We sell children's toys under our own brand, online only, and want a battery bee that rolls about the floor by itself.
It must be a cheap product: parents compare it on price, and broken or dead toys come back at our cost.

1. It is for children of three and up. It rolls, flaps its wings and moves its six legs once or twice a second, shows turning cogs, flashes lamps and plays a tune.
2. It travels at 0.15 to 0.25 m/s on smooth indoor floors, crosses joints that stand 1.5 mm proud, and frees itself when it meets a wall.
3. It runs at 4.5 V on ordinary household cells, draws no more than 2 W in normal running, and plays for at least three hours on a fresh alkaline set. The cells are reached only with a tool. A cell put in backwards does no harm.
4. It stays within 190 mm long, 170 mm wide and 145 mm high wherever its moving parts stand, and weighs no more than 350 g with cells.
5. It meets ASTM F963 for this age. In particular, it takes a 67 N pull on anything a child can grip, a 133 N press and drops from 0.9 m, without sharp ends or loose cells.
6. Children will hold a wing, a leg or the wheels for a minute while it runs. Nothing may break or get hot, and it must run again within half a minute of being let go.
7. It is posted fully assembled in a plain carton with paper fill, without a fitted tray.
8. We need 100,000 a year.
9. The maker is a toy moulder with hand assembly. It has no paint or print line and no ultrasonic welder, and nothing may need adjusting on the line.

## Design

## What the floor, the child and the parcel ask

At the 350 g limit, a 0.9 m drop brings 0.35 × 9.81 × 0.9 = 3.1 J. The 67 N pull is worst on long levers: feet, wings and antennae. The 133 N press may land wholly on the front wheels. The 2 W limit allows 2 / 4.5 = 0.44 A for motor, lamps and sound together.

## Getting away from a wall, on one motor

| Choice | Taken | Rejected, and why |
|---|---|---|
| Steering | Both driven wheels in a free turret | A motor for each side: a second motor and gear train to pay for, and walls need sensing |
| Legs | Two sliding sets of three | Six rocking legs: six pivots and six links |
| Wings | Levers worked by the leg sets | Cams of their own: two more pieces on the crank |
| Cells | Three AA across the body | AAA: about 0.8 Ah / 0.35 A = 2.3 h. AA lengthwise: the bay grows from 44 to 55 mm long, where door screw, switch and speaker must fit |

The turret shaft comes down through the turret's neck and drives the axle by a 7 to 12 bevel pair. If a wall stops the wheels, the axle's gear walks round the pinion and swings the turret. Both wheels are fixed to one axle, so one must slip. The left seat has 0.6 mm of lift, so that wheel carries less and slips first.

The neck is 5 mm across and 12.6 mm long, and bears the weight on its end. About 7.1 mm² is left there after chamfer and bore, so a centred 133 N gives 19 MPa, which ABS stands. Off centre it also bends the neck, and that stress has yet to be worked out. The gearbox is screwed down on both sides of the turret by a ribbed beam, estimated at 24 MPa under the same press.

## From 5,000 rpm to wheels, wings and cogs

A flat 130 motor gives 0.7 mN·m at 5,000 rpm.

- **Turret shaft:** 40/8 × 39/13 = 15 to 1, so 333 rpm.
- **Wheels:** another 12/7 gives 194 rpm. On 20 mm tyres that is 0.20 m/s.
- **Crank:** another 36/9 gives 60 to 1, so 83 rpm or 1.4 strokes a second.

The crank's 15 mN·m costs 0.25 mN·m at the motor, or about 0.45 at an assumed 55% efficiency. The remaining 0.25 mN·m gives 0.25 × 25.7 × 0.55 = 3.5 mN·m at the axle, or 0.35 N at the tyres. Rolling 270 g at a coefficient of 0.05 takes 0.13 N.

Three equal gears, 19.5 mm apart, carry the drive forward. The middle shaft continues up to the top cogs. Six side cogs run from the crank's ends. The first on each side is keyed on the crank and the others slip on stubs; fins inside the clear back keep them there.

## Legs that slide, wings that follow

Two eccentrics of 5 mm throw run in forks on the leg sets, giving a 10 mm stroke. A second fork takes the wing's lever pin, 16.6 mm from the hinge: 2 × asin(5 / 16.6) = 35° of flap. The soles hang 8 mm above the floor, so the legs never fight the wheels.

Each wing swings on a 2 mm steel pin in a closed eye of the cog carrier. The wing is PP, which bends and recovers in a parcel. PP glues badly, so two 2.5 mm pegs are heat-staked. A straight 67 N pull gives 67 / (2 × 4.9) = 7 MPa in them.

## When a small hand holds on

Without a clutch, a stalled motor (0.7 A × 4.8 mN·m/A = 3.4 mN·m) could put 200 mN·m on the crank, or 40 N at a fork. A spring-loaded detent clutch on the crank is meant to slip at about 20 mN·m, which leaves 4 N. That figure depends on friction and must be measured.

The wheels and top cogs lie ahead of the clutch. If they are held, the motor stalls, and the board is to cut it off after a second or two and retry every 20 s. On flat cells it may stay under the 0.33 A cut-off and take 0.7 W, so its heat must be measured there too.

## Cells, board and seven wires

The bay's ribs stand about 0.5 mm ahead of the plus contacts, so the flat end of a reversed cell should stop short of them and close no circuit. The door hooks in by two tabs and closes with one captive screw. It is 3 mm thick because it bears the cells in a drop.

All seven lamps stand on one board, whose arm reaches into the head, so no wire goes there. Seven 26 AWG wires link cells, switch, speaker, motor and two keyed plugs. None crosses a moving joint.

## What each piece is made of

At 100,000 a year tools pay for themselves, and colour in the plastic replaces paint.

| Pieces | Material | Process | What it asks of the shape |
|---|---|---|---|
| Belly, head, leg sets, wing holders, carrier, gearbox, turret, door, wheels, nose, eye rims, pupils, antenna collar | ABS | Injection moulding | Walls mostly 1.3 to 1.5 mm, 0.6° to 1.5° draft |
| Back, eye lenses | Clear ABS | Injection moulding | Gates at hidden edges |
| Antennae | Soft clear TPU | Injection moulding | Balls cored from behind |
| Wings | PP | Injection moulding | Moulded flat |
| Gears, cogs, eccentrics, clutch hub and plate | Acetal | Injection moulding | Webs and cored hubs |
| Tyres | TPE | Injection moulding | 0.6 mm stretch on the rim |
| Round shafts, axles, pins | C10C steel wire, nickel | Cold heading | 2 mm wire, 2.5 mm for the drive axle |
| Crankshaft | C10C hexagon wire, nickel | Sawn | One section throughout |
| Clutch spring | Stainless 304 | Coiled | 0.5 mm wire |
| Contacts | DC01 steel, nickel | Stamping | Barbs hold them in slots |
| Board | FR4 | Board making | 1.2 mm thick |

Motor, speaker, switch, lamps, plugs, cell springs, nut and screws are bought. The board's sound chip, transistor, resistors and fuse aren't in the model yet.

## Building it upward from the belly

1. Gearbox, with turret and wheels, is built on the bench.
2. Contacts, nut, switch, speaker and rear axle go into the belly, then the gearbox.
3. Leg sets drop on their posts, the crank into its saddles.
4. The carrier, with its board, closes both. Plugs and cogs follow.
5. The back goes on, then the wings with their pins, and then the head, which covers the pins' heads. Cells and door come last.

Nothing is adjusted. For service, two chin screws free the head and two more, once the wings are off, the back.

## Check against the brief

| Need | Verdict |
|---|---|
| Movements, lamps, tune | All drawn but the sound chip; 1.4 strokes a second calculated, to be tested |
| Speed | 0.20 m/s at 5,000 rpm, but the winding allows (4.5 − 0.21 × 6.4) / 0.0048 / 25.7 × 0.01 = 0.26 m/s, over the 0.25 limit. The motor must be measured under load, and given a slower winding if it is too fast |
| Joints of 1.5 mm | 2.0 mm free under the turret's cap; climbing them is to be tested. Carpet is not catered for |
| Frees itself at a wall | To be tested |
| 4.5 V, 2 W | 0.35 A × 4.5 = 1.6 W estimated, to be tested |
| Three hours | About 1.8 Ah / 0.35 A = 5 h, to be tested |
| Tool for cells | Met: one screw |
| Reversed cell | Only 0.5 mm of gap, to be tested with several makes of cell |
| Size | Met: about 169 × 150 × 130 mm over the wings' full swing, of 190 × 170 × 145 |
| Mass | Met by estimate: 270 g, nearer 300 g with heavy alkaline cells, of 350 g |
| 67 N pull | Antennae's stub and hips to be thickened, then tested, first at the stub and its glued joint |
| 133 N press, drops, rest of ASTM F963 | To be tested |
| Held for a minute | To be tested; the 20 s retry is inside the half minute |
| Plain carton | To be tested |
| No paint, welding or adjusting | Met: coloured plastics, joined by screws, presses, snaps, glue and heat-staking |
| 100,000 a year | Not shown: tool cavities and assembly time must be worked out |
| Low price | Not costed; to be done before tools are ordered |

In stiff clear PC, a sideways 67 N on an antenna ball would give 67 × 30 / 14.6 = 138 MPa at the stalk's root, about twice what PC stands, and a snapped stalk could leave a sharp end. So the antennae are moulded in soft clear TPU of about 85 Shore A. A stalk then bends into line with the pull, which leaves 67 / 12.6 = 5.3 MPa where it is 4 mm thick; such TPU tears at about 30 MPa. The ABS stub inside their stem still takes about 67 × 15 / 27 = 37 MPa at its foot in a fore-and-aft pull, where its flat weakens it, and the sharp corner there adds more. ABS stands 40 MPa or so, so the stub needs a thicker section and a rounded foot. Before release, samples must hold the 67 N pull at the stub and its glued joint, and still glow.

The hips are the second weak spot. A pulled foot may strain them by an estimated 3%, enough to whiten ABS, so the hips and their bridges must be thickened.

The small pinion that drives the top cogs has 8 teeth at 20°, well below the 17 that avoid undercut, so it needs a profile shift, with the top cogs' centres moved to suit, and then a trial.

design.py (build123d, millimetres) builds the pieces and their assembly, and ends with product, the parts list, where each made piece names the folder of its shop programs. Its other words: bodies: what moves as one, the first standing still; joins: how the copies of a body hold; joints: a tree, each at 0 in the pose drawn; holds_by: the pair that keeps a setting, or hand, or load; loops: pins that close a linkage; couples: gears, screws, belts and cables; rolls: how it runs on the floor; cables: drawn only; order: each copy with the way it comes from, and how far; show: about six seconds of the product at work; along: threaded on before the wire is fixed; yearly: how many are made in a year; spec: the ratings, loads, sizes and flows of such a product; drives: what moves each axis. Part 1 of 3:

FILE: design.py
"""Bump-and-go toy bee with flapping wings, sliding legs, display cogs, lamps and music.

+x is the bee's left, the head points to -y, and the turret's axis stands on the origin.
"""
import math
from functools import cache

from build123d import *


# Moulding and fits
WALL, THIN = 1.5, 1.3  # shells; cases and ribs
DRAFT, FINE_DRAFT = 1.5, 0.6  # shells; ribs, bosses and bores
PLAY, LEAD_IN = 0.2, 0.3
SHAFT, RUN_BORE, CLOSE_BORE, HUB = 2, 2.2, 2.1, 4.6  # steel wire and what sits on it; close bores hold the right-angle meshes
PRESS_BORE, KNURL_BORE = 1.94, 1.98  # on a knurl, in acetal and in ABS
KEY_PLAY, KEY_PRESS, BLIND_END = 0.06, 0.05, 1  # on a hexagon or square; the floor that stops a pressed shaft
SPIGOT_H, SPIGOT_PLAY = 0.8, 0.1  # a post's top enters the foot that stands on it
SCREW, SCREW_L, BOARD_SCREW_L, PILOT, CLEAR, BOSS = 2.3, 8, 6, 1.8, 2.6, 5  # tapping screws
LAMP_D, LAMP_FLANGE_D, LAMP_FLANGE_H, LAMP_LEADS, LAMP_PITCH = 3, 3.8, 1, 4, 2.5  # 3 mm LED

# Head
HEAD_R, HEAD_Y, HEAD_Z, FACE_WALL = 36.2, -12, 43.6, 2
NECK_Y, COLLAR_Y, RIM_Z = 1, 16.5, 42.7
NECK_BORE_R = 33.5  # a straight bore lets the core out through the neck
COLLAR_RINGS = [(-4, 43.6, 34.7), (7, 44.6, 35.6), (COLLAR_Y, 46, 36)]  # y, centre height, radius
EYE_SIDE, EYE_RISE = 51, 17  # degrees from straight ahead and from level
EYE_A, EYE_B, EYE_RIM_H, EYE_LAP = 16.5, 21.5, 1.5, 0.5  # half width, half height, rim above the skin, rim over the hole
LENS_A, LENS_B, LENS_H, LENS_WALL = 14.6, 19.5, 11, 1.6
RIM_FOOT, LENS_SEAT, LENS_BASE = 27.2, 28.4, 31.5  # from the head's centre, along the eye's axis
LENS_PLAY = 0.25  # round the lens in its rim: room for its flared foot, the stub of its gate and the glue
GRID_PITCH, GRID_W, GRID_H, GRID_Z = 1.9, 0.5, (0.25, 0.2), 33  # the lens's diffusing grid: upright and level grooves that end at the rim
PUPIL_D, PUPIL_T, PEG = 11.5, 1, 3
NOSE_RISE, NOSE_BASE, NOSE_A, NOSE_B, NOSE_H = 8, 31.8, 9.4, 16.4, 8.7
NOSE_GROOVE, NOSE_PEG_Z = 0.7, (42, 55)
FEELER_Y, FEELER_HOLE, STEM_D, STEM_Z, FORK_Z = -17.5, 13, 9.8, 77.9, 87.5
STALK_D, BALL_D = (5.4, 4), 10  # the stalks taper from root to ball
BALL_CORE = 4.6  # each ball is cored from behind
STALK = [(2.2, FEELER_Y + 0.5, 90), (9.5, -14.3, 105.5), (17.5, FEELER_Y + 0.5, 122.5)]  # root, bow, ball
STUB_D, STUB_Z, STUB_BORE, STUB_KEY = 7, 83.5, 4.2, 3.1  # the stub in the stem, its way for the light, and the flat that clocks the antennae
CUP_W, CUP_Z, STEM_FOOT_Z = 15.6, 71, 72.4  # the cup that holds the stem under the crown
CUP_BARB, CUP_CLIP_Y = 0.55, (-34, -10)  # two barbed ribs in the crown bear the cup
CHIN_SCREW, CHIN_SEAT_Z, CHIN_PAD_Z, CHIN_FLOOR_Z = (13.5, -22.5), 14.4, 16, 12
GATE_PAD = (-23, 8.5, 3.2)  # y, z and diameter of the flat under the chin where the head is gated

# Body
TAIL_Y, TAIL_END, TAIL_SLOPE = 90, 115, 30  # the rim rises behind TAIL_Y
BACK_CREASES = [(COLLAR_Y + PLAY, 35.7, 81.8), (27, 35.4, 81.6), (47, 35.8, 82), (64, 35.3, 81.8), (78, 34.4, 81), (TAIL_Y, 33.4, 79.6)]  # y, half width, top
BACK_BULGES = [1, 2, 1.7, 1.3, 1]
BACK_FULL, BELLY_FULL = 2.15, 2.8  # 2 is an ellipse
STING = [(100, 66, 12), (104.5, 77, 6.8), (107.3, 84.5, 3.7), (108.4, 88, 2.3)]  # y, z, radius; behind the wings
BELLY_ROWS = [(-1, 32.2), (14, 32.7), (30, 34.4), (47, 35.2), (68, 34.8), (TAIL_Y, 33.4)]  # y, half width
BELLY_Z = 15
KEEL_X, KEEL_Y, KEEL_Z, KEEL_R = 28.8, (2.2, 88), 14, 8  # flat underside round the cells
FLOOR_Z = KEEL_Z + WALL
SKIRT_R, SKIRT_Z, SKIRT_DRAFT = 21, 4, 1
WELL_R, WELL_Z = 19.5, 24  # the skirt goes on up to the deck as the turret's well; the top of the chin's posts
LEG_SLOTS = [(-2, 28.8), (36.8, 60.2), (67.2, 94.2)]
BACK_SCREW, BACK_SCREW_Z = (15, 102), 60
TONGUE_W, TONGUE_L, TONGUE_Z = 8, 6, (77.5, 78.9, 80)  # under the collar: underside, top at the tip and at the root
BACK_RIB_X, BACK_RIB_Y, BACK_FINGER = (31, 32.7), 32.8, 3  # ribs that stand on the belly's rim and reach inside it
NECK_LIP_X, NECK_LIP_Y, NECK_LIP_Z = (23.6, 25.6), (-8, 8), 30  # lips in the head's neck, which keep it from nodding

# Legs, as they stand fully forward
STROKE = 10
LEG_W, LEG_H, LEG_LEAN, LEG_DRAFT = 12, 10, 15, 4
KNEE_Z, KNEE_R, SOLE_Z = 32.2, 0.8, 8
CUFF_AT, CUFF_H, CUFF_STEP = 11.5, 3.5, 0.45
TOE_AT, TOE_R, TOE_H, INSTEP_H = 19, 8.5, 11, 8.5
LEG_Y, LEG_PITCH, LEG_SPLAY = 43.5, 34, 24
KNEES = [(35.6, LEG_Y - LEG_PITCH, -LEG_SPLAY), (47, LEG_Y, 0), (35.6, LEG_Y + LEG_PITCH, LEG_SPLAY)]  # x, y, splay
HIP_X, HIP_T = 28.4, 3  # where the thighs end, and the wall that closes them
BRIDGE_X, BRIDGE_W, BRIDGE_T = 20.3, 10.4, 4.2  # the bridges reach the thighs' side walls, and stop short of the battery's tags
THIGH_RIB, THIGH_RIB_ANGLE = 1.1, 30
PLATE_X, PLATE_Y, PLATE_T = (13.4, 26.6), (3.4, 80), 3  # the slide that joins three legs
GUIDE_X, GUIDE_Y, GUIDE_Z = 22.6, (33, 65), 39  # posts that guide it and bear the carrier
PRONG, FORK_X, FORK_Z_RANGE = (6.6, 2.4), (13.4, 17.2), (40.5, 61.5)  # fork for the eccentric
LEVER_PRONG, LEVER_FORK_X, LEVER_FORK_Z = (3.6, 3), (19, 22.6), (42, 49.6)  # fork for the wing's lever

# Wings; the hinge's frame has x along the hinge and z outward from the body
HINGE_Y, HINGE_R, HINGE_TILT, WING_SWING, WING_DROOP = 14.5, 30.6, 36, 35, 3.5
HOLDER_X, SHELF_Z, SHELF_Y, SHELF_T = (-11, 10), 14, (1.5, 9.5), 2.4
HOLDER_FOOT, HOLDER_HUB, HOLDER_ROUND, CHEEK_T = (-4.9, 1), 2.9, 4, 1.8
WING_T, BORDER_W, BORDER_H = 1.2, 2.6, 0.4
WING_ROOT = [(9.5, 9), (9.5, 1.7), (-10.5, 1.7)]
WING_LOBE = [(-17, 15.5), (-23.5, 33), (-27, 54), (-25.7, 74.5), (-20.5, 90.5), (-11, 99.5), (-1, 100.5), (8.5, 93.5), (13, 82.5)]
WING_SMALL_LOBE = [(20.8, 80), (28, 73.5), (31, 64), (29.7, 52), (23.5, 35.5), (16, 20)]
WING_PEGS, WING_PEG_D, STAKE_D, STAKE_H = [(-5, 6), (4, 6)], 2.5, 4.6, 1.1  # heat-staked under the holder's shelf
KNUCKLE_D, KNUCKLE_X, SHOULDER_Z = 5.6, (-8.7, 6.9), 59.4  # the carrier's closed eye between the holder's cheeks
KNUCKLE_GROOVE_X = (9, 15, 20, 26)  # between these its bore is moulded from below, from above and from below
HINGE_PIN_L, HINGE_PIN_HEAD, HINGE_PIN_HEAD_H = 24.5, 3.6, 1  # knurled in the outer cheek; its head lies under the collar
LEVER_T, LEVER_PIN_D, LEVER_PIN_X = 2.8, 4, 16.5
LEVER = STROKE / 2 / math.sin(math.radians(WING_SWING / 2))
NOTCH_Y = (7.2, 22.6)

# Battery bay for three AA cells (IEC LR6: 14.5 x 50.5 at most)
CELL_D, CELL_L, CELL_PITCH, CELL_Z = 14.3, 50.3, 14.7, 23.1
BAY_X, BAY_Y, BAY_MID, BAY_ROOF, DECK_Z = 27.5, 22.1, 45.4, 30.6, 32  # half length, half width, middle; the roof's faces
CELL_Y = [BAY_MID + k * CELL_PITCH for k in (-1, 0, 1)]
CONTACT_X, CONTACT_Z, CONTACT_T, CONTACT_W, CONTACT_H = 27.3, 16, 0.3, 10, 14.5
PIP_D, PIP_H, BARB, BARB_AT, BARB_L = 2.4, 0.6, 0.3, 9, 1.5
CONTACT_RIB = 1.2  # the ribs stand before the pips, so a reversed cell makes no contact
CELL_SPRING_D, CELL_SPRING_WIRE = (7.4, 4.4), 0.6  # conical; 9 free, 1.2 solid
PLUS_X = CONTACT_X - CONTACT_T - PIP_H
CELL_SPRING_L = CONTACT_X - CONTACT_T + PLUS_X - CELL_L + 0.3  # it stands 0.3 into the cell that it presses
TAG_AT, TAG_W, TAG_H, TAG_HOLE = 0.5, 2.4, 7.5, 1.2
DOOR_T, DOOR_TAB_X, DOOR_TAB_L, DOOR_TAB_T = 3, (10.5, 24.5), 4.7, 2.2  # the door bears the cells in a drop
DOOR_SCREW_Y, DOOR_LUG, DOOR_LUG_W, DOOR_SWING = 71.8, 4, 20, 25
DOOR_SCREW, DOOR_SCREW_L, DOOR_SCREW_WAIST, DOOR_THREAD_L = 2.5, 7, (1.8, 4.5), 1.5  # the screw leaves the nut 0.5 before its thread meets the door's, so it stays captive
DOOR_Z = (FLOOR_Z + 0.1 - DOOR_T, FLOOR_Z + 0.1)
NUT_Z, NUT_H, NUT_AF = DOOR_Z[1] + WALL, 2, 5  # M2.5, ISO 4032
SWITCH_AT, SWITCH_SIZE, SWITCH_KNOB = (19.7, 74), (12.7, 6.7, 6.4), (3.9, 5)  # SS12D10
SWITCH_THROW, SWITCH_PITCH, SWITCH_PIN_L = 2.2, 4.7, 5
SPEAKER_Y, SPEAKER_Z, SPEAKER_D, SPEAKER_H, SPEAKER_TAG = 86.2, 23, 27, 5, (5, 2.6)  # the solder tags' x and z
GRILLE_Y, GRILLE_PITCH, GRILLE_HOLE = 83.6, 3.2, 1.8

# Wheels
WHEEL_D, RIM_D, TYRE_STRETCH, WHEEL_X, WHEEL_W = 20, 16, 0.6, 8.5, 4.4
WHEEL_BOSS, AXLE_SEAT_X = 0.6, (6.2, 7.8)  # only a boss on the hub touches the seat's wall
AXLE_Z, AXLE_FLOAT = WHEEL_D / 2, 0.6  # the left wheel floats and slips first
REAR_WHEEL_D, REAR_WHEEL_X, REAR_WHEEL_W, REAR_AXLE_Y = 13, 25.2, 3.6, 81
HANGER_T, HANGER_W = 2.6, 6.4
REAR_AXLE_Z = REAR_WHEEL_D / 2
TURRET_R, TURRET_Z, TURRET_SCREW_Y = 18.6, (4.2, 23.2), 12
TURRET_NECK, TURRET_NECK_Z, NECK_PLAY = 5, (20.3, 32.9), 0.1  # a long slim neck swivels freely, and bears the weight on its end
TROUGH_X, TROUGH_W, TROUGH_Z = (-6.1, -1.3), 8, (2, 3.1)  # in the cap, under the axle's crown
CAP_SEAT_Z, CAP_T = 6, 1.4
TURRET_PILOT_Z = CAP_SEAT_Z + SCREW_L + 1

# Gears: module, teeth, profile shift, pressure angle
MOTOR_PINION, LAY_CROWN, LAY_PINION, SPUR = (0.5, 8, 0.3, 25), 40, (0.5, 13, 0, 20), (0.5, 39, 0, 20)
CROWN_PINION, CRANK_CROWN = (0.6, 9, 0.25, 25), 36
TURRET_PINION, AXLE_CROWN = (1, 7, 0.3, 25), (1, 12, -0.3, 25)  # a bevel pair
TURRET_PINION_Z, AXLE_CROWN_Z = (3.4, 6.5, 8.6), (1.8, 5.7, 6.2)  # toe, back and hub, from where the axes cross
COG_PINION, LARGE_COG, MEDIUM_COG, SMALL_COG, CRANK_COG = ((1, teeth, 0, 20) for teeth in (8, 30, 22, 18, 20))
BACKLASH = 0.18  # in modules, off each wheel
GEAR_W, PINION_L, CROWN_T, COG_W = 2.2, 4, 1.3, 3.2
CROWN_PAD_W, CROWN_PAD_GAP = 5, 0.1  # a pad behind each crown's rim keeps it in mesh


def pitch_r(gear):
    return gear[0] * gear[1] / 2


def crown_gap(pinion):
    """From a pinion's axis to the floor of its crown gear's teeth."""
    return pitch_r(pinion) + (1.25 + pinion[2]) * pinion[0]


# Gearbox
MIDDLE_Y, CRANK_Y = 2 * pitch_r(SPUR), 4 * pitch_r(SPUR)
LAY_Y = CRANK_Y + pitch_r(SPUR) + pitch_r(LAY_PINION)
GEAR_Z, GEAR_TOP, LAY_CROWN_Z = 34.5, 40.5, 38.5
SPLIT_Z = LAY_CROWN_Z + crown_gap(MOTOR_PINION)  # motor axis, and the seam of case and lid
LID_Z = SPLIT_Z + THIN
LID_BOSS_Z = LID_Z + 0.6
MOTOR_Y, MOTOR_L, MOTOR_W, MOTOR_H, MOTOR_NOSE, MOTOR_TAIL = 66, 25, 20, 15, 6, 10  # 130 motor
MOTOR_TAG, TERMINAL_H = (4, 2.4 - MOTOR_L), 3  # the terminals' x, and their place along the shaft
CASE_X, CASE_Y = 12.9, (-12.6, MOTOR_Y + MOTOR_L + WALL + 0.1)
CASE_SCREWS = [(side * 9.7, y) for side in (1, -1) for y in (MIDDLE_Y / 2, 62)]
CASE_EARS, EAR_W, EAR_T = [(23.2, -2), (-23.2, -2), (0, 102.7)], 8.6, 3.4  # two stand beside the turret, on a cross beam
CASE_RIB_Z, CASE_POST = 24, 5.3

# Crank and clutch
CRANK_Z, THROW, CRANK_SPEED = 55, STROKE / 2, 500  # degrees a second
CRANK_AF, CRANK_L = 2, 51  # hexagon wire
ECCENTRIC_D, ECCENTRIC_X, JOURNAL_D, JOURNAL_X = 16, (13, 16.9), 5.8, 9.6
SADDLE_X, SADDLE_W, SADDLE_Z, THRUST_D = (11.3, CASE_X - 0.1), 14, CRANK_Z + JOURNAL_D / 2 + 0.15, 10
CLUTCH_R, CLUTCH_T, DETENTS, DETENT_H, DETENT_R, DETENT_SLOPE = 6.3, 1.6, 6, 0.4, (3.4, 5.8), 30
SLEEVE_D, CLUTCH_FLANGE_X, DOG_R, DOG_W = 4.7, (-4.9, -3.5), 4.4, 2.4  # the hub, and the two dogs by which the plate slides in its flange
SPRING_OD, SPRING_WIRE, SPRING_COILS, SPRING_FREE = 6.4, 0.5, 3, 8.5  # 3 N on the detents' crests: they slip at 20 mN m
SPRING_L = crown_gap(CROWN_PINION) - CLUTCH_T - CLUTCH_FLANGE_X[1]

# Cog carrier and board
CARRIER_X, CARRIER_Y, CARRIER_Z = 19.8, (25.8, 91), (KNEE_Z + PLATE_T + 0.3, 69.8)
CARRIER_T = 1.4
CARRIER_UNDER = CARRIER_Z[1] - CARRIER_T
COG_BOSS_Z, FOOT_W, FOOT_T = CARRIER_UNDER - 1.6, 7.4, 3
TOP_COG_Z, SIDE_COG_X, SIDE_COG_FALL = 71.1, 22.4, 4
COG_STUB, COG_HUB, COG_HUB_L, COG_PLAY, COG_SQUARE = 3, 5.6, 3.7, 0.3, 1.4  # the cogs slip on, and fins in the back keep them there
CARRIER_NOSE_X, CARRIER_NOSE_Y = 8.5, 3.5
FRAME_X, FRAME_Z = 24, (62.2, 64.7)  # a frame stiffens its front against a pull on a wing: its reach, and its underside beside and over the board
BOARD_X, BOARD_Y, BOARD_Z, BOARD_T = 16.8, (54.5, 90), 62.9, 1.2
BOARD_ARM_X, BOARD_ARM_Y, BOARD_SLOT, BOARD_SHAFT_HOLE = 10.5, -22, ((1.2, 6), (28.5, 49.5)), 4  # its arm carries the head's lamps, so no wire goes to the head
BOARD_HOLE, BOARD_SCREWS, LEAD_HOLE = 2.7, [(7.5, 75), (-7.5, 75), (0, 7)], 0.9
BACK_LAMPS = [(side * 14, y) for y in (58.5, 76.5) for side in (1, -1)]
EYE_LAMP_AT, EYE_LAMP_REACH, EYE_LAMP_DROP = (6.7, -18), 3, 5  # where its leads pass the board, and their two lengths
SOCKETS, SOCKET_PITCH, SOCKET_H, SOCKET_Y, SOCKET_HOLE = [(0, 4), (-9, 2)], 2, 4.8, (-1.35, 6.25), 0.75  # JST PH, side entry: x and poles of the belly's and the motor's
PLUG_Y = (1.4, 8.25)  # from the socket's pins
WIRE_D, WIRE_BEND = 1.1, 3.3  # 26 AWG
LOOM_Y, LOW_LOOM_Z, TAIL_LOOP = 96.2, 26.4, (106, 52)  # where the wires rise, their level in the belly, and their slack
SIDE_LOOM, WIRE_CLIPS = (29.25, 29.3), [(1, 67), (-1, 38), (-1, 67)]  # x, z; side, y: the battery's wires are pinched in beside the bay, under the legs

# Steel wire: length, knurled stretches
TURRET_SHAFT_Z, GEAR_SHAFT_Z = 14.9, 32.4
SHAFTS = {
    "turret shaft": (28.4, [(0.5, 3.5), (19.9, 25.4)]), "middle shaft": (42.2, [(2.5, 8)]), "rear shaft": (13.5, [(2.5, 8), (10.7, 13.1)]),
    "lay pin": (11, [(0.3, 2)]), "drive axle": (23.8, [(0.5, 3.6), (6.7, 9.7), (20.2, 23.3)]), "rear axle": (58, [(0.5, 3.6), (54.4, 57.5)]),
}
AXLE_SEAT_D, AXLE_COLLAR_D, AXLE_COLLAR_T = 2.5, 3.8, 1  # the drive axle's crown passes the wheel's knurl freely, and stops on a collar


# Places that follow from the sizes

def tan(degrees):
    return math.tan(math.radians(degrees))


def polar(r, degrees):
    return r * math.cos(math.radians(degrees)), r * math.sin(math.radians(degrees))


def both(x, y):
    """A place on the left, and its mirror image."""
    return [(x, y), (-x, y)]


def about(middle, half):
    return middle - half, middle + half


def rim_z(y):
    return RIM_Z + max(y - TAIL_Y, 0) * tan(TAIL_SLOPE)


def cog_row(first, gears, toward):
    """Centres and turns of gears that mesh one after the other; first is the first one's x, y and turn."""
    row = [first]
    for a, b in zip(gears, gears[1:]):
        x, y, turn = row[-1]
        dx, dy = polar(pitch_r(a) + pitch_r(b), toward)
        row.append((x + dx, y + dy, toward + 180 + 180 / b[1] - (turn - toward) * a[1] / b[1]))
    return row


GEAR_ROW = cog_row((0, LAY_Y, 0), [LAY_PINION, SPUR, SPUR, SPUR], -90)
TOP_ROW = cog_row((0, MIDDLE_Y, 0), [COG_PINION, LARGE_COG, MEDIUM_COG, SMALL_COG], 90)
SIDE_ROW = cog_row((CRANK_Y, CRANK_Z, 0), [CRANK_COG, SMALL_COG, SMALL_COG], -SIDE_COG_FALL)  # y, z, turn
GUIDES = [place for y in GUIDE_Y for place in both(GUIDE_X, y)]
HEAD_CENTRE = Vector(0, HEAD_Y, HEAD_Z)
EYES = [Pos(HEAD_CENTRE) * Rot(0, 0, side * EYE_SIDE) * Rot(90 - EYE_RISE, 0, 0) for side in (1, -1)]
NOSE = Rot(90 - NOSE_RISE, 0, 0)
HINGES = [Pos(0, HINGE_Y, HEAD_Z) * Rot(0, side * HINGE_TILT, 0) * Pos(0, 0, HINGE_R) for side in (1, -1)]
WINGS = [hinge * Rot(-WING_DROOP, 0, 0) for hinge in HINGES]
LEVER_PIN = polar(LEVER, -90 - WING_SWING / 2 + WING_DROOP)  # y, z in the holder
EYE_LAMPS = [Pos(side * EYE_LAMP_AT[0], EYE_LAMP_AT[1], BOARD_Z) * Rot(0, 0, side * EYE_SIDE) for side in (1, -1)]
SOCKET_ROW = BOARD_Y[1] - SOCKET_Y[1]
CONTACT_PLACES = [(1, BAY_MID - CELL_PITCH / 2, 2), (-1, BAY_MID + CELL_PITCH / 2, 2), (1, CELL_Y[2], 1), (-1, CELL_Y[0], 1)]  # side, y, cells


# Features that many pieces share

def outline(points):
    return Face(Wire.make_polygon(points))


def peg(x, y, z0, z1, d, draft=FINE_DRAFT):
    """A boss or core pin that is d across at z0 and narrows toward z1."""
    at, h = Plane((x, y, z0), x_dir=(1, 0, 0), z_dir=(0, 0, z1 - z0)), abs(z1 - z0)
    return Solid.make_cone(d / 2, d / 2 - h * tan(draft), h, at) if draft else Solid.make_cylinder(d / 2, h, at)


def bore(x, y, z0, z1, d, draft=0):
    """A pin hole from its mouth at z0, with a lead-in, to z1; it is d across half way down."""
    r, inward, taper = d / 2, math.copysign(LEAD_IN, z1 - z0), abs(z1 - z0) / 2 * tan(draft)
    section = outline([(x + a, y, z) for a, z in ((0, z0), (r + LEAD_IN, z0), (r + taper, z0 + inward), (r - taper, z1), (0, z1))])
    return Solid.revolve(section, 360, Axis((x, y, 0), (0, 0, 1)))


def pilot(x, y, z0, z1):
    """The hole for a tapping screw."""
    return bore(x, y, z0, z1, PILOT, FINE_DRAFT)


def prism(sides, across, z0, z1, draft=0):
    """A hexagon or square on the z axis, that is so wide across its flats at z0 and narrows toward z1."""
    corner = across / 2 / math.cos(math.pi / sides)
    face = outline([(*polar(corner, 360 * (k + 0.5) / sides + 90), z0) for k in range(sides)])
    face = face if z1 > z0 else -face
    return Solid.extrude_taper(face, (0, 0, z1 - z0), draft) if draft else Solid.extrude(face, (0, 0, z1 - z0))


def keyed_bore(sides, across, z0, z1):
    """The hole for a hexagon or square, from its mouth at z0, with a lead-in, to z1."""
    return prism(sides, across, z0, z1).fuse(peg(0, 0, z0, z0 + math.copysign(2 * LEAD_IN, z1 - z0), across + 3 * LEAD_IN, 45))


def turned(profile):
    """A profile of (radius, z) points, revolved about the z axis."""
    return Solid.revolve(outline([(r, 0, z) for r, z in profile]), 360, Axis.Z)


def rod(start, way, length, d):
    return Solid.make_cylinder(d / 2, length, Plane(start, z_dir=way))


def block(xs, ys, z0, z1, draft=FINE_DRAFT, r=0):
    """A rib, pad or pocket that fills xs and ys at z0 and narrows toward z1; r rounds its corners."""
    at = Plane((sum(xs) / 2, sum(ys) / 2, z0), x_dir=(1, 0, 0), z_dir=(0, 0, z1 - z0))
    w, l = abs(xs[1] - xs[0]) / 2, abs(ys[1] - ys[0]) / 2
    face = outline([(-w, -l), (w, -l), (w, l), (-w, l)])
    face = at * (face.fillet_2d(r, face.vertices()) if r else face)
    return Solid.extrude_taper(face, (0, 0, z1 - z0), draft) if draft else Solid.extrude(face, (0, 0, z1 - z0))


def block_y(xs, zs, y0, y1, draft=FINE_DRAFT):
    """The same along y."""
    return Rot(-90, 0, 0) * block(xs, (-zs[0], -zs[1]), y0, y1, draft)


def side_plate(points, x0, x1):
    """A profile of (y, z) points, from x0 to x1."""
    return Solid.extrude(outline([(x0, y, z) for y, z in points]), (x1 - x0, 0, 0))


def and_mirrored(*shapes):
    return [*shapes, *(shape.mirror(Plane.YZ) for shape in shapes)]


def ball(centre, r):
    """A sphere with its poles fore and aft and its seam below."""
    return Solid.make_sphere(r, Plane(centre, x_dir=(0, 0, -1), z_dir=(0, 1, 0)))


def egg(a, b, h, z, skirt=0):
    """The upper half of an ellipsoid on the plane z, on a skirt that flares by the draft."""
    lean = 2 * FINE_DRAFT * bool(skirt)
    c, s = polar(1, lean)
    foot = (c + (s + skirt / h) * tan(lean), 0, -skirt / h)
    edges = [Edge.make_three_point_arc((c, 0, s), (0.6, 0, 0.8), (0, 0, 1)),
             *Wire.make_polygon([(0, 0, 1), (0, 0, foot[2]), foot, *[(c, 0, s)] * bool(skirt)], close=False).edges()]
    unit = Solid.revolve(Face(Wire(edges)), 360, Axis.Z).rotate(Axis.Z, 7)
    return unit.transform_geometry(Matrix([[a, 0, 0, 0], [0, b, 0, 0], [0, 0, h, z]]))


def oval(a, b, z0, z1, draft=FINE_DRAFT):
    """An elliptic plug that narrows from z0 toward z1."""
    less = abs(z1 - z0) * tan(draft)
    wires = [Wire([Edge.make_ellipse(b - k, a - k, Plane((0, 0, z), x_dir=(0, 1, 0), z_dir=(0, 0, 1)))]) for z, k in ((z0, 0), (z1, less))]
    return Solid.make_loft(wires) if draft else Solid.extrude(Face(wires[0]), (0, 0, z1 - z0))


def pitch_half(gear):
    """Half the angle, in radians, that a tooth takes at the pitch circle."""
    _, teeth, shift, pressure = gear
    return (math.pi / 2 + 2 * shift * tan(pressure) - BACKLASH) / teeth


def base_r(gear):
    return polar(pitch_r(gear), gear[3])[0]


def half_tooth(gear, radius):
    """Half the angle, in degrees, that an involute tooth takes at a radius."""
    rolled = lambda r: math.tan(a := math.acos(min(base_r(gear) / r, 1))) - a
    return math.degrees(pitch_half(gear) + rolled(pitch_r(gear)) - rolled(radius))


def toothed(teeth, root, flank):
    """A ring of teeth, one of them on +x; flank gives radius and half angle at the foot, middle and tip of the involute."""
    edges, (start, foot) = [], flank[0]
    for k in range(teeth):
        at = lambda radius, degrees: polar(radius, 360 * k / teeth + degrees)
        up, down = [at(radius, -a) for radius, a in flank], [at(radius, a) for radius, a in flank[::-1]]
        following = 360 / teeth - foot
        gap = [down[-1], *([at(root, foot), at(root, following)] if root < start - 0.05 else []), at(start, following)]
        edges += [Edge.make_three_point_arc(*up), Edge.make_line(up[-1], down[0]), Edge.make_three_point_arc(*down), *(Edge.make_line(a, b) for a, b in zip(gap, gap[1:]))]
    return Wire(edges)


def spur_outline(gear):
    m, teeth, shift, _ = gear
    tip, root = pitch_r(gear) + m * (1 + shift / 3), pitch_r(gear) - m * (1.25 - shift)
    start = max(base_r(gear), root)
    return Face(toothed(teeth, root, [(radius, half_tooth(gear, radius)) for radius in (start, (start + tip) / 2, tip)]))


def bevel_cones(gear, mate):
    """The half angles, in radians, of a bevel gear's root, pitch and tip cones."""
    m, teeth, shift, _ = gear
    pitch, reach = math.atan2(teeth, mate[1]), math.hypot(pitch_r(gear), pitch_r(mate))
    return [pitch + math.atan(m * rise / reach) for rise in (shift - 1.25, 0, 1 + min(shift, shift / 2))]


def heel_r(gear, mate, z):
    """The radius of a bevel gear's back cone at z."""
    return pitch_r(gear) + (pitch_r(mate) - z) * mate[1] / gear[1]


def bevel_teeth(gear, mate, toe, back):
    """Straight bevel teeth with spherical involute flanks, from z = toe to the back cone; their apex is the origin."""
    root, pitch, tip = bevel_cones(gear, mate)
    base = math.asin(math.sin(pitch) * math.cos(math.radians(gear[3])))
    rolled = lambda a: math.acos(min(math.cos(a) / math.cos(base), 1)) / math.sin(base) - math.acos(min(math.tan(base) / math.tan(a), 1))
    start = max(base, root)
    flank = [(a, math.degrees(pitch_half(gear) + rolled(pitch) - rolled(a))) for a in (start, math.atan((math.tan(start) + math.tan(tip)) / 2), tip)]
    sections = [Pos(0, 0, z) * toothed(gear[1], z * math.tan(root), [(z * math.tan(a), half) for a, half in flank]) for z in (toe, back + 1)]
    return Solid.make_loft(sections, ruled=True) & turned([(0, 0), *((heel_r(gear, mate, z), z) for z in (0, back)), (0, back)])


def crown_radii(pinion, teeth):
    r = pinion[0] * teeth / 2
    return 0.94 * r, r, r + 1.6 * pinion[0] * (teeth / 40) ** 0.4


def crown_teeth(pinion, teeth):
    """Face teeth on z = 0 with a gap on +x, as high as the pinion's involute reaches; their flanks lean more toward the outside."""
    m, r = pinion[0], pinion[0] * teeth / 2
    sections = []
    for radius in crown_radii(pinion, teeth):
        rolling = pitch_r(pinion) * radius / r
        lean = math.degrees(math.acos(base_r(pinion) / rolling))
        half = rolling * math.radians(180 / pinion[1] - half_tooth(pinion, rolling)) - BACKLASH * m / 2
        top = crown_gap(pinion) - polar(base_r(pinion), min(lean, pinion[3]))[0]
        width = lambda z: half + (crown_gap(pinion) - z - rolling) * tan(lean)
        foot = min(width(-0.1), 0.46 * math.pi * m * radius / r)
        sections.append(Wire.make_polygon([(radius, -foot, -0.1), (radius, foot, -0.1), (radius, width(top), top), (radius, -width(top), top)]))
    tooth = Solid.make_loft(sections, ruled=True)
    return [tooth.rotate(Axis.Z, 360 * (k + 0.5) / teeth) for k in range(teeth)]


# The outer forms

def arch(y, half, crown, full, past=0):
    """Half a section of the body, from the rim up or down to crown; past carries it on beyond the rim."""
    base = rim_z(y) - math.copysign(past, crown - rim_z(y))
    high = crown - base
    lean, points = min(abs(high) * tan(DRAFT), half / 4), []
    for degrees in (0, 14, 32, 52, 72):
        c, s = polar(1, degrees)
        r = (c ** full + s ** full) ** (-1 / full)
        points.append(Vector((half - lean * r * s) * r * c, y, base + high * r * s))
    points += [Vector(0, y, crown), *(Vector(-p.X, y, p.Z) for p in points[::-1])]
    ends = [Vector(-lean, 0, way * high) / 4 for way in (1, -1)]
    steps = [0, 1, 2.3, 3.7, 5.1, 6.4, 7.7, 9.1, 10.5, 11.8, 12.8]
    return Wire([Edge.make_spline(points, ends, parameters=steps, scale=False), Edge.make_line(points[-1], points[0])])


def tail_arches(half, crown, full, inset):
    """Sections that round the body off behind TAIL_Y."""
    tip, crown = rim_z(TAIL_END - inset), crown - math.copysign(inset, crown - RIM_Z)
    rows = [polar(1, degrees) for degrees in (0, 14, 28, 42, 55, 67, 77, 85)]
    return [arch(TAIL_Y + (TAIL_END - TAIL_Y - inset) * s, (half - inset) * c ** 0.9, tip + (crown - tip) * c ** 0.9, full, inset) for c, s in rows]


@cache
def back_body(inset=0):
    """The segmented back with its sting; with an inset, the room inside it."""
    segments = []
    for (y0, half0, top0), (y1, half1, top1), bulge in zip(BACK_CREASES, BACK_CREASES[1:], BACK_BULGES):
        rows = [(y0 - inset * (not segments), half0, top0), ((y0 + y1) / 2, (half0 + half1) / 2 + bulge, (top0 + top1) / 2 + bulge), (y1, half1, top1)]
        segments.append(Solid.make_loft([arch(y, half - inset, top - inset, BACK_FULL, inset) for y, half, top in rows]))
    tail = Solid.make_loft(tail_arches(*BACK_CREASES[-1][1:], BACK_FULL, inset))
    sting = Solid.make_loft([Wire.make_circle(r - inset, Plane((0, y, z - inset * (z == STING[-1][1])), x_dir=(0, 1, 0), z_dir=(0, 0, 1))) for y, z, r in STING])
    return segments[0].fuse(*segments[1:], tail, sting)


@cache
def belly_body(inset=0):
    """The hull and its flat keel; with an inset, the room inside."""
    hull = Solid.make_loft([arch(y, half - inset, BELLY_Z + inset, BELLY_FULL, inset) for y, half in BELLY_ROWS])
    tip = Plane((0, TAIL_END - inset - 0.15, rim_z(TAIL_END)), z_dir=(0, -1, tan(DRAFT)))
    tail = Solid.make_loft(tail_arches(BELLY_ROWS[-1][1], BELLY_Z, BELLY_FULL, inset)).split(tip)
    keel = block(about(0, KEEL_X - inset), (KEEL_Y[0] + inset, KEEL_Y[1] - inset), KEEL_Z + inset, DECK_Z - 1, -FINE_DRAFT, KEEL_R - inset)
    return hull.fuse(tail, keel)


def collar_body(inset=0):
    """The collar behind the head; with an inset, the room inside it."""
    rings = [(y + inset / 4 * (y == COLLAR_Y), z, r - inset) for y, z, r in COLLAR_RINGS]
    return Solid.make_loft([Wire.make_circle(r, Plane((0, y, z), x_dir=(0, 0, -1), z_dir=(0, 1, 0))) for y, z, r in rings])


def head_room(more=0):
    """A ball in front, and a drafted bore from there to the neck."""
    r, at_neck = HEAD_R - FACE_WALL + more, NECK_BORE_R + more
    wide = lambda y: at_neck + (y - NECK_Y) * tan(FINE_DRAFT)
    meet = HEAD_Y - math.sqrt(r ** 2 - wide(2 * HEAD_Y) ** 2)
    at = lambda radius, y: (0, y, HEAD_Z - radius)
    dome = Edge.make_three_point_arc(at(0, HEAD_Y - r), at(0.6 * r, HEAD_Y - 0.8 * r), at(wide(2 * HEAD_Y), meet))
    rest = Wire.make_polygon([dome @ 1, at(wide(2 * COLLAR_Y), 2 * COLLAR_Y), at(0, 2 * COLLAR_Y), dome @ 0], close=False)
    return Solid.revolve(Face(Wire([dome, *rest.edges()])), 360, Axis(HEAD_CENTRE, (0, 1, 0)))


def leg_section(inset):
    """The round-backed section of thigh and shin, in the plane x = 0; its open side is z = 0."""
    half, high, low = LEG_W / 2 - inset, LEG_H - inset, -max(inset, 0) / 3
    r = (half - high * tan(LEG_DRAFT)) / tan(45 - LEG_DRAFT / 2)
    y, z = polar(r, LEG_DRAFT)
    foot, shoulder = half - low * tan(LEG_DRAFT), high - r + z
    sides = Wire.make_polygon([(0, -y, shoulder), (0, -foot, low), (0, foot, low), (0, y, shoulder)], close=False)
    return Face(Wire([*sides.edges(), Edge.make_three_point_arc((0, y, shoulder), (0, 0, high), (0, -y, shoulder))]))


@cache
def leg_body(inset=0):
    """A leg along +x with its origin under the knee; with an inset, the hollow in it."""
    knee, bend, sole = Axis((0, 0, -KNEE_R), (0, 1, 0)), 90 - LEG_LEAN, SOLE_Z - KNEE_Z
    down, heel = Vector(1, 0, 0).rotate(Axis.Y, bend), -sole * tan(LEG_LEAN) + 2 * WALL
    with BuildPart() as leg:
        extrude(leg_section(inset), 2 * LEG_W, dir=(-1, 0, 0))  # thigh
        revolve(leg_section(inset), knee, bend)  # knee
        extrude(leg_section(inset).rotate(knee, bend), LEG_PITCH, dir=down)  # shin
        if not inset:
            for k, start in enumerate((CUFF_AT, CUFF_AT + CUFF_H), 1):  # cuff and boot
                extrude(leg_section(-k * CUFF_STEP).rotate(knee, bend).translate(down * start), 2 * LEG_H, dir=down)
        extrude(Pos(heel, 0, sole + INSTEP_H - LEG_H) * leg_section(inset + 0.1), TOE_AT - heel, dir=(1, 0, 0))  # instep
        with BuildSketch(Plane.XZ):
            with BuildLine():
                toe = CenterArc((TOE_AT, sole + TOE_H - TOE_R), TOE_R - inset, LEG_DRAFT, 90 - LEG_DRAFT)
                foot = (toe @ 0) - (toe % 0) * (TOE_H - TOE_R + 2)
                Polyline(toe @ 1, (TOE_AT, foot.Y), foot, toe @ 0)
            make_face()
        revolve(axis=Axis((TOE_AT, 0, 0), (0, 0, 1)))  # toe cap
        split(bisect_by=Plane.XY.offset(sole - inset / 2))
    return leg.part


def knee_places():
    return [Pos(x, y, KNEE_Z) * Rot(0, 0, splay) for x, y, splay in KNEES]


def legs_body(inset=0):
    """The three left legs in their places, cut off at the hips."""
    hips = Plane((HIP_X + HIP_T * inset / WALL, 0, KNEE_Z), z_dir=(1, 0, -tan(DRAFT)))
    return [(knee * leg_body(inset)).split(hips) for knee in knee_places()]


# Head

def under_collar():
    return block_y(about(0, 2 * HEAD_R), (-HEAD_R, RIM_Z - 0.2), 2 * COLLAR_Y, NECK_Y)


def collar_notches():
    return and_mirrored(HINGES[0] * block_y((HOLDER_X[0] - 0.5, HOLDER_X[1] + 0.5), (-3, SHELF_Z), COLLAR_Y + 1 - HINGE_Y, NOTCH_Y[0] - HINGE_Y))


def eye_holes(more=0):
    return [eye * oval(EYE_A - EYE_LAP + more, EYE_B - EYE_LAP + more, RIM_FOOT - 4, HEAD_R + 2, 0) for eye in EYES]


def skirt_notch():
    return peg(0, NECK_Y + PLAY, 0, WELL_Z, 2 * (SKIRT_R + NECK_Y + 2 * PLAY), 0)


def chin_holes():
    return [peg(x, y, 0, CHIN_SEAT_Z, BOSS + 0.3).fuse(peg(x, y, 0, CHIN_PAD_Z + 1, CLEAR, 0)) for x, y in both(*CHIN_SCREW)]


def feeler_hole():
    return peg(0, FEELER_Y, FORK_Z, CUP_Z, FEELER_HOLE, 0)


def cup_clips():
    """Two ribs along the crown; the antenna collar snaps in above their barbs."""
    front, rear = CUP_CLIP_Y
    more = (FEELER_Y - front) * tan(FINE_DRAFT)
    inner, outer, seat, top = CUP_W / 2 + 0.1 - more, CUP_W / 2 + 0.1 + THIN + more, CUP_Z - 0.1 + more, HEAD_Z + HEAD_R
    section = [(inner, top), (inner, seat), (inner - CUP_BARB, seat), (inner - CUP_BARB, seat - 0.7), (inner + 0.2, seat - 2.2), (outer, seat - 2.2), (outer, top)]
    rib = Solid.extrude_taper(-outline([(x, front, z) for x, z in section]), (0, rear - front, 0), FINE_DRAFT)
    return and_mirrored(rib & ball(HEAD_CENTRE, HEAD_R - WALL / 2))


def make_head():
    inside, face = ball(HEAD_CENTRE, HEAD_R - WALL / 2), HEAD_Y - HEAD_R
    with BuildPart() as head:
        add([ball(HEAD_CENTRE, HEAD_R), collar_body()])
        split(bisect_by=Plane.XZ.offset(-COLLAR_Y))
        add([head_room(), collar_body(WALL)], mode=Mode.SUBTRACT)
        add(and_mirrored(block_y(about(CHIN_SCREW[0], 3.4), (KEEL_Z / 2, CHIN_PAD_Z + 0.2), face, CHIN_SCREW[1] + 3.6) & inside))  # seats for the screws
        add(block_y(about(0, CHIN_SCREW[0]), (0, CHIN_FLOOR_Z), face, HEAD_Y) & inside)  # a thick floor, which leads the melt from the gate to the thickest wall
        add(peg(0, *GATE_PAD[:2], CHIN_FLOOR_Z - 1, GATE_PAD[2], -DRAFT))
        add([under_collar(), skirt_notch(), *collar_notches()], mode=Mode.SUBTRACT)
        add([*eye_holes(), feeler_hole(), *chin_holes()], mode=Mode.SUBTRACT)
        add([rod((0, face - 1, z), (0, 1, 0), 8, PEG) for z in NOSE_PEG_Z], mode=Mode.SUBTRACT)
        add(cup_clips())
    return head.part


def make_nose():
    """Its origin is the head's centre."""
    with BuildPart() as nose:
        add(NOSE * egg(NOSE_A, NOSE_B, NOSE_H, NOSE_BASE))
        groove = block(about(0, NOSE_GROOVE / 2), about(0, NOSE_B + 1), NOSE_BASE + 2, HEAD_R + NOSE_H, 0) - egg(NOSE_A, NOSE_B - 0.3, NOSE_H - 0.3, NOSE_BASE)
        add(NOSE * groove, mode=Mode.SUBTRACT)
        add([ball((0, 0, 0), HEAD_R), NOSE * egg(NOSE_A - 2, NOSE_B - 2, NOSE_H - 2, NOSE_BASE)], mode=Mode.SUBTRACT)
        add([rod((0, -HEAD_R + 3.5, z - HEAD_Z), (0, -1, 0), 5.6 - (z - NOSE_PEG_Z[0]) / 12, PEG - 0.04) for z in NOSE_PEG_Z])
    return nose.part


def lens_seat(more=0):
    """The rim's bore, down to the ledge that bears the lens."""
    return oval(LENS_A + LENS_PLAY + more, LENS_B + LENS_PLAY + more, LENS_SEAT - more, HEAD_R + 4, -FINE_DRAFT)


def make_eye_rim():
    """Its origin is the head's centre, its z the eye's axis."""
    with BuildPart() as rim:
        add(oval(EYE_A, EYE_B, RIM_FOOT, HEAD_R + 4) & ball((0, 0, 0), HEAD_R + EYE_RIM_H))
        add(ball((0, 0, 0), HEAD_R), mode=Mode.SUBTRACT)
        add(oval(EYE_A - EYE_LAP - 0.03, EYE_B - EYE_LAP - 0.03, HEAD_R, RIM_FOOT) & ball((0, 0, 0), HEAD_R + EYE_RIM_H / 2))  # spigot
        add([lens_seat(), oval(LENS_A - LENS_WALL, LENS_B - LENS_WALL, RIM_FOOT, LENS_BASE, 0)], mode=Mode.SUBTRACT)
    return rim.part


def lens_body(inset=0):
    return egg(LENS_A - inset, LENS_B - inset, LENS_H - inset, LENS_BASE, LENS_BASE - LENS_SEAT + abs(inset))


def grid_grooves(across, along, depth):
    """Grooves along y over the lens, which has these half axes."""
    count, grooves = round(0.93 * across / GRID_PITCH), []
    for x in ((k + 0.5) * GRID_PITCH for k in range(-count, count)):
        less = math.sqrt(1 - ((abs(x) + GRID_W / 2) / across) ** 2)
        floor = Plane((x - GRID_W, 0, LENS_BASE), x_dir=(0, 1, 0), z_dir=(1, 0, 0))
        left = Solid.extrude(Face(Wire([Edge.make_ellipse(along * less - depth, LENS_H * less - depth, floor)])), (2 * GRID_W, 0, 0))
        grooves.append(block(about(x, GRID_W / 2), about(0, EYE_B), GRID_Z, LENS_BASE + LENS_H + 1, -FINE_DRAFT) - left)
    return grooves


def make_eye_lens():
    with BuildPart() as lens:
        add(lens_body())
        add([lens_body(LENS_WALL), peg(0, 0, LENS_BASE, 2 * LENS_BASE, PEG, 0)], mode=Mode.SUBTRACT)
        add(grid_grooves(LENS_A, LENS_B, GRID_H[0]), mode=Mode.SUBTRACT)
        add([Rot(0, 0, 90) * groove for groove in grid_grooves(LENS_B, LENS_A, GRID_H[1])], mode=Mode.SUBTRACT)
    return lens.part


def make_pupil():
    top = LENS_BASE + LENS_H
    with BuildPart() as pupil:
        add(peg(0, 0, LENS_BASE + 1, top + 2, PUPIL_D, 0) & lens_body(-PUPIL_T))
        add(lens_body(), mode=Mode.SUBTRACT)
        add(peg(0, 0, top + PUPIL_T / 2, top - 2.5, PEG - 0.04, 0))
    return pupil.part


def stalk_path(side):
    return Edge.make_three_point_arc(*((side * x, y, z) for x, y, z in STALK))


def stub_flat(more=0):
    """What the flat takes off the back of the stub."""
    return block(about(0, STUB_D), (STUB_KEY + more, STUB_D), CUP_Z - STUB_D, FORK_Z + STUB_D, -FINE_DRAFT)


def antenna_socket():
    low = STEM_FOOT_Z - 9
    profile = ((0, low), (STUB_D / 2 + 0.16, low), (STUB_D / 2 - 0.08, STUB_Z + 3), (STUB_D / 4, STUB_Z + 5.5), (0, STUB_Z + 5.5))
    return Pos(0, FEELER_Y) * (turned(profile) - stub_flat(0.06))


def ball_cores(more=0):
    x, y, z = STALK[-1]
    return and_mirrored(Pos(x, y, z) * Rot(-90, 0, 0) * peg(0, 0, BALL_D / 2, -BALL_CORE / 2 - more, BALL_CORE + 2 * more, DRAFT))


def make_antennae():
    with BuildPart() as pair:
        with BuildSketch(Plane.XZ.offset(-FEELER_Y)):
            with BuildLine():
                cap = CenterArc((0, FORK_Z), STEM_D / 2, 0, 90)
                Polyline(cap @ 1, (0, STEM_FOOT_Z), (STEM_D / 2, STEM_FOOT_Z), cap @ 0)
            make_face()
        revolve(axis=Axis((0, FEELER_Y, 0), (0, 0, 1)))
        for side in (1, -1):
            path = stalk_path(side)
            root, tip = STALK_D
            loft([Face(Wire.make_circle((root + (tip - root) * k / 4) / 2, Plane(path @ (k / 4), x_dir=path.normal(), z_dir=path % (k / 4)))) for k in range(5)])
            add([ball(path @ 0, root / 2 - 0.15), ball(path @ 1, BALL_D / 2)])
        add([antenna_socket(), *ball_cores()], mode=Mode.SUBTRACT)
    return pair.part


def make_antenna_collar():
    """A cup that takes the antennae's stem deep below the crown; its shoulder fits the inside of the head."""
    with BuildPart() as collar:
        add(block(about(0, CUP_W / 2), about(0, CUP_W / 2), CUP_Z, STEM_FOOT_Z, 0, 2))  # its square floor lies on the barbs
        add(peg(0, 0, STEM_FOOT_Z, STEM_Z, CUP_W - PLAY) & Pos(0, -FEELER_Y) * head_room())
        add(peg(0, 0, CUP_Z, STEM_Z, FEELER_HOLE - 0.06, 0))
        add(bore(0, 0, STEM_Z, STEM_FOOT_Z, STEM_D + 0.12, FINE_DRAFT), mode=Mode.SUBTRACT)
        add(peg(0, 0, STEM_FOOT_Z, STUB_Z, STUB_D) - stub_flat())
        add(peg(0, 0, CUP_Z, STUB_Z, STUB_BORE), mode=Mode.SUBTRACT)
    return collar.part


# Back and belly

def ahead_of(y):
    """All that lies before a face at y which leans back by the draft."""
    return side_plate([(y + (z - KEEL_Z) * tan(FINE_DRAFT), z) for z in (-20, 120)] + [(-80, 120), (-80, -20)], -70, 70)


def back_notches():
    """Room for the wing holders; every wall of it looks upward."""
    foot, top = ((HINGES[0] * Pos(HOLDER_X[1] + 0.6, 0, z)).position for z in (-3, SHELF_Z))
    inner = (HINGES[0] * Pos(HOLDER_X[0], 0, 1)).position
    section = outline([(x, NECK_Y, z) for x, z in ((inner.X, inner.Z - 2), (foot.X, foot.Z), (top.X, top.Z), (inner.X - 0.3, inner.Z + SHELF_Z))])
    return and_mirrored(Solid.extrude(section, (0, NOTCH_Y[1] + 2, 0)) & ahead_of(NOTCH_Y[1] - 0.6))


def back_tongue():
    """It lies under the collar."""
    (under, tip, top), front, rear = TONGUE_Z, COLLAR_Y - TONGUE_L, COLLAR_Y + 3
    root = block(about(0, TONGUE_W / 2), (COLLAR_Y + 0.5, rear), top, top + 2 * WALL, 0) & back_body(WALL / 2)
    return side_plate([(front, under), (rear, under), (rear, top), (COLLAR_Y, top), (front, tip)], *about(0, TONGUE_W / 2)).fuse(root)


def cog_fins():
    """A fin before each cog's hub keeps it on its stub."""
    x, z, roof = SIDE_COG_X + COG_HUB_L + COG_PLAY, TOP_COG_Z + COG_HUB_L + COG_PLAY, CARRIER_Z[1]
    top = [block(about(0, COG_HUB / 2), about(y, THIN / 2), z, STING[2][1], -FINE_DRAFT) for _, y, _ in TOP_ROW]
    sides = []
    for y, middle, _ in SIDE_ROW:
        low = middle - COG_HUB / 2
        lead_in = Pos(x, y, low) * Rot(0, 60, 0) * block((0, 2 * x), about(0, WALL), 0, -x, 0)
        sides.append(block((x + 0.1, 2 * x), about(y, THIN / 2), low - COG_HUB, roof, -FINE_DRAFT) - lead_in)
    return [fin & back_body(WALL / 2) for fin in (*top, *and_mirrored(*sides))]


def back_ribs():
    """They stand on the belly's rim between the legs, and a finger reaches inside it."""
    (inner, finger), ys = BACK_RIB_X, about(BACK_RIB_Y, WALL)
    rib = block((inner, 2 * inner), about(BACK_RIB_Y, 0.9), BOARD_Z + 5, RIM_Z - BACK_FINGER) - block((finger, 2 * finger), ys, DECK_Z, RIM_Z, 0)
    return and_mirrored(rib & back_body(WALL / 2).fuse(block((inner, finger + 1), ys, DECK_Z, RIM_Z + 1, 0)))


def make_back():
    with BuildPart() as back:
        add(back_body())
        add(back_body(WALL), mode=Mode.SUBTRACT)
        add([ahead_of(COLLAR_Y - 0.1), *back_notches()], mode=Mode.SUBTRACT)
        add([back_tongue(), *back_ribs(), *cog_fins()])
        for x, y in both(*BACK_SCREW):  # screw bosses
            add(peg(x, y, BACK_SCREW_Z, STING[1][1] + 2, BOSS, -FINE_DRAFT) & back_body(WALL / 2))
            add(pilot(x, y, BACK_SCREW_Z, BACK_SCREW_Z + SCREW_L + 3), mode=Mode.SUBTRACT)
    return back.part


def leg_slots():
    return and_mirrored(*(block((KEEL_X + 0.2, 2 * KEEL_X), ys, KNEE_Z - 0.5, BACK_SCREW_Z, -FINE_DRAFT) for ys in LEG_SLOTS))


def bay_body(more=0):
    return block(about(0, BAY_X + more), about(BAY_MID, BAY_Y + more), KEEL_Z, BAY_ROOF + more)


def door_seats():
    """Cut-outs for the door's two tabs and its lug."""
    front = BAY_MID - BAY_Y
    tab = block((DOOR_TAB_X[0] - 0.3, DOOR_TAB_X[1] + 0.3), (front - WALL, front + 1), KEEL_Z - 1, DOOR_Z[1] + DOOR_TAB_T + WALL, 0)
    return [*and_mirrored(tab), block(about(0, DOOR_LUG_W / 2 + PLAY), (BAY_MID, DOOR_SCREW_Y + DOOR_LUG), KEEL_Z - 1, DOOR_Z[1], 0, 2)]


def screw_well(x, y, more=0):
    return peg(x, y, BACK_SCREW_Z - WALL + more, KEEL_Z, BOSS - 0.2 + 2 * more, -FINE_DRAFT)


def rear_axle_hole():
    return rod((-2 * KEEL_X, REAR_AXLE_Y, REAR_AXLE_Z), (1, 0, 0), 4 * KEEL_X, RUN_BORE)


def contact_width(cells):
    return CONTACT_W + (cells - 1) * CELL_PITCH

def neck_plug(less=0):
    """What may stand inside the head's neck."""
    return rod((0, NECK_Y + 1, HEAD_Z), (0, -1, 0), NECK_Y + 2 - NECK_LIP_Y[0], 2 * (NECK_BORE_R - PLAY - less))


def make_belly():
    boss_z, floor = CHIN_PAD_Z + 0.1, FLOOR_Z - 0.5
    inside = belly_body(WALL / 2)
    with BuildPart() as belly:
        add(belly_body())
        add(belly_body(WALL), mode=Mode.SUBTRACT)
        add([ahead_of(NECK_Y + PLAY), *leg_slots()], mode=Mode.SUBTRACT)
        lip = block(NECK_LIP_X, NECK_LIP_Y, KEEL_Z, NECK_LIP_Z)
        add(and_mirrored(lip & neck_plug(), (lip & inside) - ahead_of(NECK_Y + 0.6)))

        # skirt, and the well for the turret
        add([peg(0, 0, boss_z, SKIRT_Z, 2 * SKIRT_R, SKIRT_DRAFT), peg(0, 0, boss_z, DECK_Z, 2 * SKIRT_R), block(about(0, 5.5), (SKIRT_R - 2, BAY_MID - BAY_Y - 0.5), floor, DECK_Z)])
        for x, y in both(*CHIN_SCREW):  # posts for the head
            tie = Rot(0, 0, math.degrees(math.atan2(y, x))) * block((SKIRT_R - 1, math.hypot(x, y)), about(0, WALL / 2), boss_z, WELL_Z)
            add([peg(x, y, boss_z, WELL_Z, BOSS + 0.3), tie])
            add(pilot(x, y, boss_z, WELL_Z - THIN + 0.3), mode=Mode.SUBTRACT)
        for x, y in CASE_EARS[:2]:  # posts on the well, which hold the gearbox down beside the turret
            tie = block((x, math.copysign(WELL_R, x)), about(y, WALL), KEEL_Z, DECK_Z)
            add(peg(x, y, DECK_Z + SPIGOT_H, KEEL_Z, CASE_POST, -FINE_DRAFT).fuse(tie) & neck_plug())
            add(pilot(x, y, DECK_Z + SPIGOT_H, WELL_Z), mode=Mode.SUBTRACT)
        add(peg(0, 0, DECK_Z, SKIRT_Z, 2 * WELL_R), mode=Mode.SUBTRACT)

        # battery bay, and the pocket for the door's nut
        add(block(about(0, BAY_X + THIN), about(BAY_MID, BAY_Y + 1.4), floor, DECK_Z))
        add([block(about(0, DOOR_LUG_W / 2 + WALL), (BAY_MID + BAY_Y + 0.5, DOOR_SCREW_Y + DOOR_LUG + WALL), floor, NUT_Z),
             block(about(0, NUT_AF / 2 + 2), (BAY_MID + BAY_Y + 0.5, DOOR_SCREW_Y + DOOR_LUG), NUT_Z, NUT_Z + NUT_H)])
        add([bay_body(), *door_seats(), peg(0, DOOR_SCREW_Y, KEEL_Z, CELL_Z, DOOR_SCREW + 0.3, 0)], mode=Mode.SUBTRACT)
        add(Pos(0, DOOR_SCREW_Y) * prism(6, NUT_AF + 0.1, NUT_Z, NUT_Z + NUT_H), mode=Mode.SUBTRACT)
        add([block((side * (SIDE_LOOM[0] + WIRE_D / 2 - 0.1), side * 2 * KEEL_X), about(y, 0.65), CELL_Z, DECK_Z - 1) & inside for side, y in WIRE_CLIPS])
        add([block(about(0, GUIDE_X), about(BAY_MID + k * CELL_PITCH / 2, 0.7), BAY_ROOF + 0.5, CELL_Z + 3) for k in (1, -1)])  # they cradle the cells
        for side, y, cells in CONTACT_PLACES:
            half = contact_width(cells) / 2
            add([block((side * (CONTACT_X - CONTACT_T - CONTACT_RIB), side * (BAY_X + 0.5)), about(y + k * (half + 0.2), 1.2), BAY_ROOF + 0.5, DOOR_Z[1] + 0.1) for k in (1, -1)])  # they stop the door too
            add(block((side * (CONTACT_X - CONTACT_T + 0.02), side * CONTACT_X), about(y, half), BAY_ROOF, DOOR_Z[1], -FINE_DRAFT), mode=Mode.SUBTRACT)
            if cells == 1:
                add(block((side * (CONTACT_X - 1), side * (CONTACT_X + 0.02)), about(y + side * TAG_AT, TAG_W / 2 + PLAY), BAY_ROOF - 1, DECK_Z + 1, 0), mode=Mode.SUBTRACT)

        # posts for the leg slides, the gearbox's tail and the back
        add([peg(x, y, DECK_Z - 0.5, GUIDE_Z, BOSS) for x, y in GUIDES])
        add(peg(*CASE_EARS[2], DECK_Z + SPIGOT_H, KEEL_Z, CASE_POST, -FINE_DRAFT) & inside)
        for x, y in both(*BACK_SCREW):
            add(peg(x, y, BACK_SCREW_Z, KEEL_Z, BOSS + 2.2, -FINE_DRAFT) & inside.fuse(block(about(x, BOSS), about(y, BOSS), RIM_Z, BACK_SCREW_Z + 1, 0)))
            add([screw_well(x, y), peg(x, y, RIM_Z, BACK_SCREW_Z, CLEAR, 0)], mode=Mode.SUBTRACT)
        add([pilot(x, y, GUIDE_Z, DECK_Z - 0.4) for x, y in GUIDES] + [pilot(*CASE_EARS[2], DECK_Z + SPIGOT_H, WELL_Z + 2)], mode=Mode.SUBTRACT)

        # speaker seat over its grille, and the pocket for the switch
        ring = peg(0, SPEAKER_Y, KEEL_Z, SPEAKER_Z, SPEAKER_D + 0.6, DRAFT) - peg(0, SPEAKER_Y, SPEAKER_Z, KEEL_Z, SPEAKER_D - 2.2, DRAFT)
        ring -= ahead_of(DOOR_SCREW_Y + 2 * DOOR_LUG - 1)
        guides = [Pos(0, SPEAKER_Y) * Rot(0, 0, a) * block((SPEAKER_D / 2 - 0.5, SPEAKER_D / 2 + WALL), about(0, 0.75), KEEL_Z, SPEAKER_Z + 2) for a in (0, 50, 130, 180)]
        web = block(about(0, 2), (SPEAKER_Y + SPEAKER_D / 2 - 0.8, CASE_EARS[2][1]), KEEL_Z, SPEAKER_Z)
        add(ring.fuse(*guides, web) & inside)
        grille = [peg(GRILLE_PITCH * i, GRILLE_Y - GRILLE_PITCH * j, KEEL_Z, CELL_Z - 2, GRILLE_HOLE, 0) for i in range(-2, 3) for j in (0, 1)]
        add([peg(0, SPEAKER_Y, SPEAKER_Z, DECK_Z, SPEAKER_D + PLAY, 0), *grille], mode=Mode.SUBTRACT)
        (x, y), (long, wide, high) = SWITCH_AT, SWITCH_SIZE
        knob = SWITCH_KNOB[0] / 2 + 2 * PLAY
        add(block((x - long / 2 - THIN, KEEL_X - 1), (BAY_MID + BAY_Y + 1, y + wide / 2 + THIN), floor, FLOOR_Z + 3))
        add([block(about(x, long / 2 + 0.1), about(y, wide / 2 + 0.1), FLOOR_Z, FLOOR_Z + high, 0),
             block(about(x, knob + SWITCH_THROW / 2), about(y, knob), KEEL_Z, FLOOR_Z, 0)], mode=Mode.SUBTRACT)

        # hangers for the rear axle
        rounded = rod((0, REAR_AXLE_Y, REAR_AXLE_Z), (1, 0, 0), KEEL_X, HANGER_W).fuse(block((0, KEEL_X), about(REAR_AXLE_Y, HANGER_W / 2), REAR_AXLE_Z, CELL_Z, -DRAFT))
        add(and_mirrored(block((REAR_WHEEL_X - PLAY - HANGER_T, REAR_WHEEL_X - PLAY), about(REAR_AXLE_Y, HANGER_W), floor, 0) & rounded))
        add(rear_axle_hole(), mode=Mode.SUBTRACT)
    return belly.part
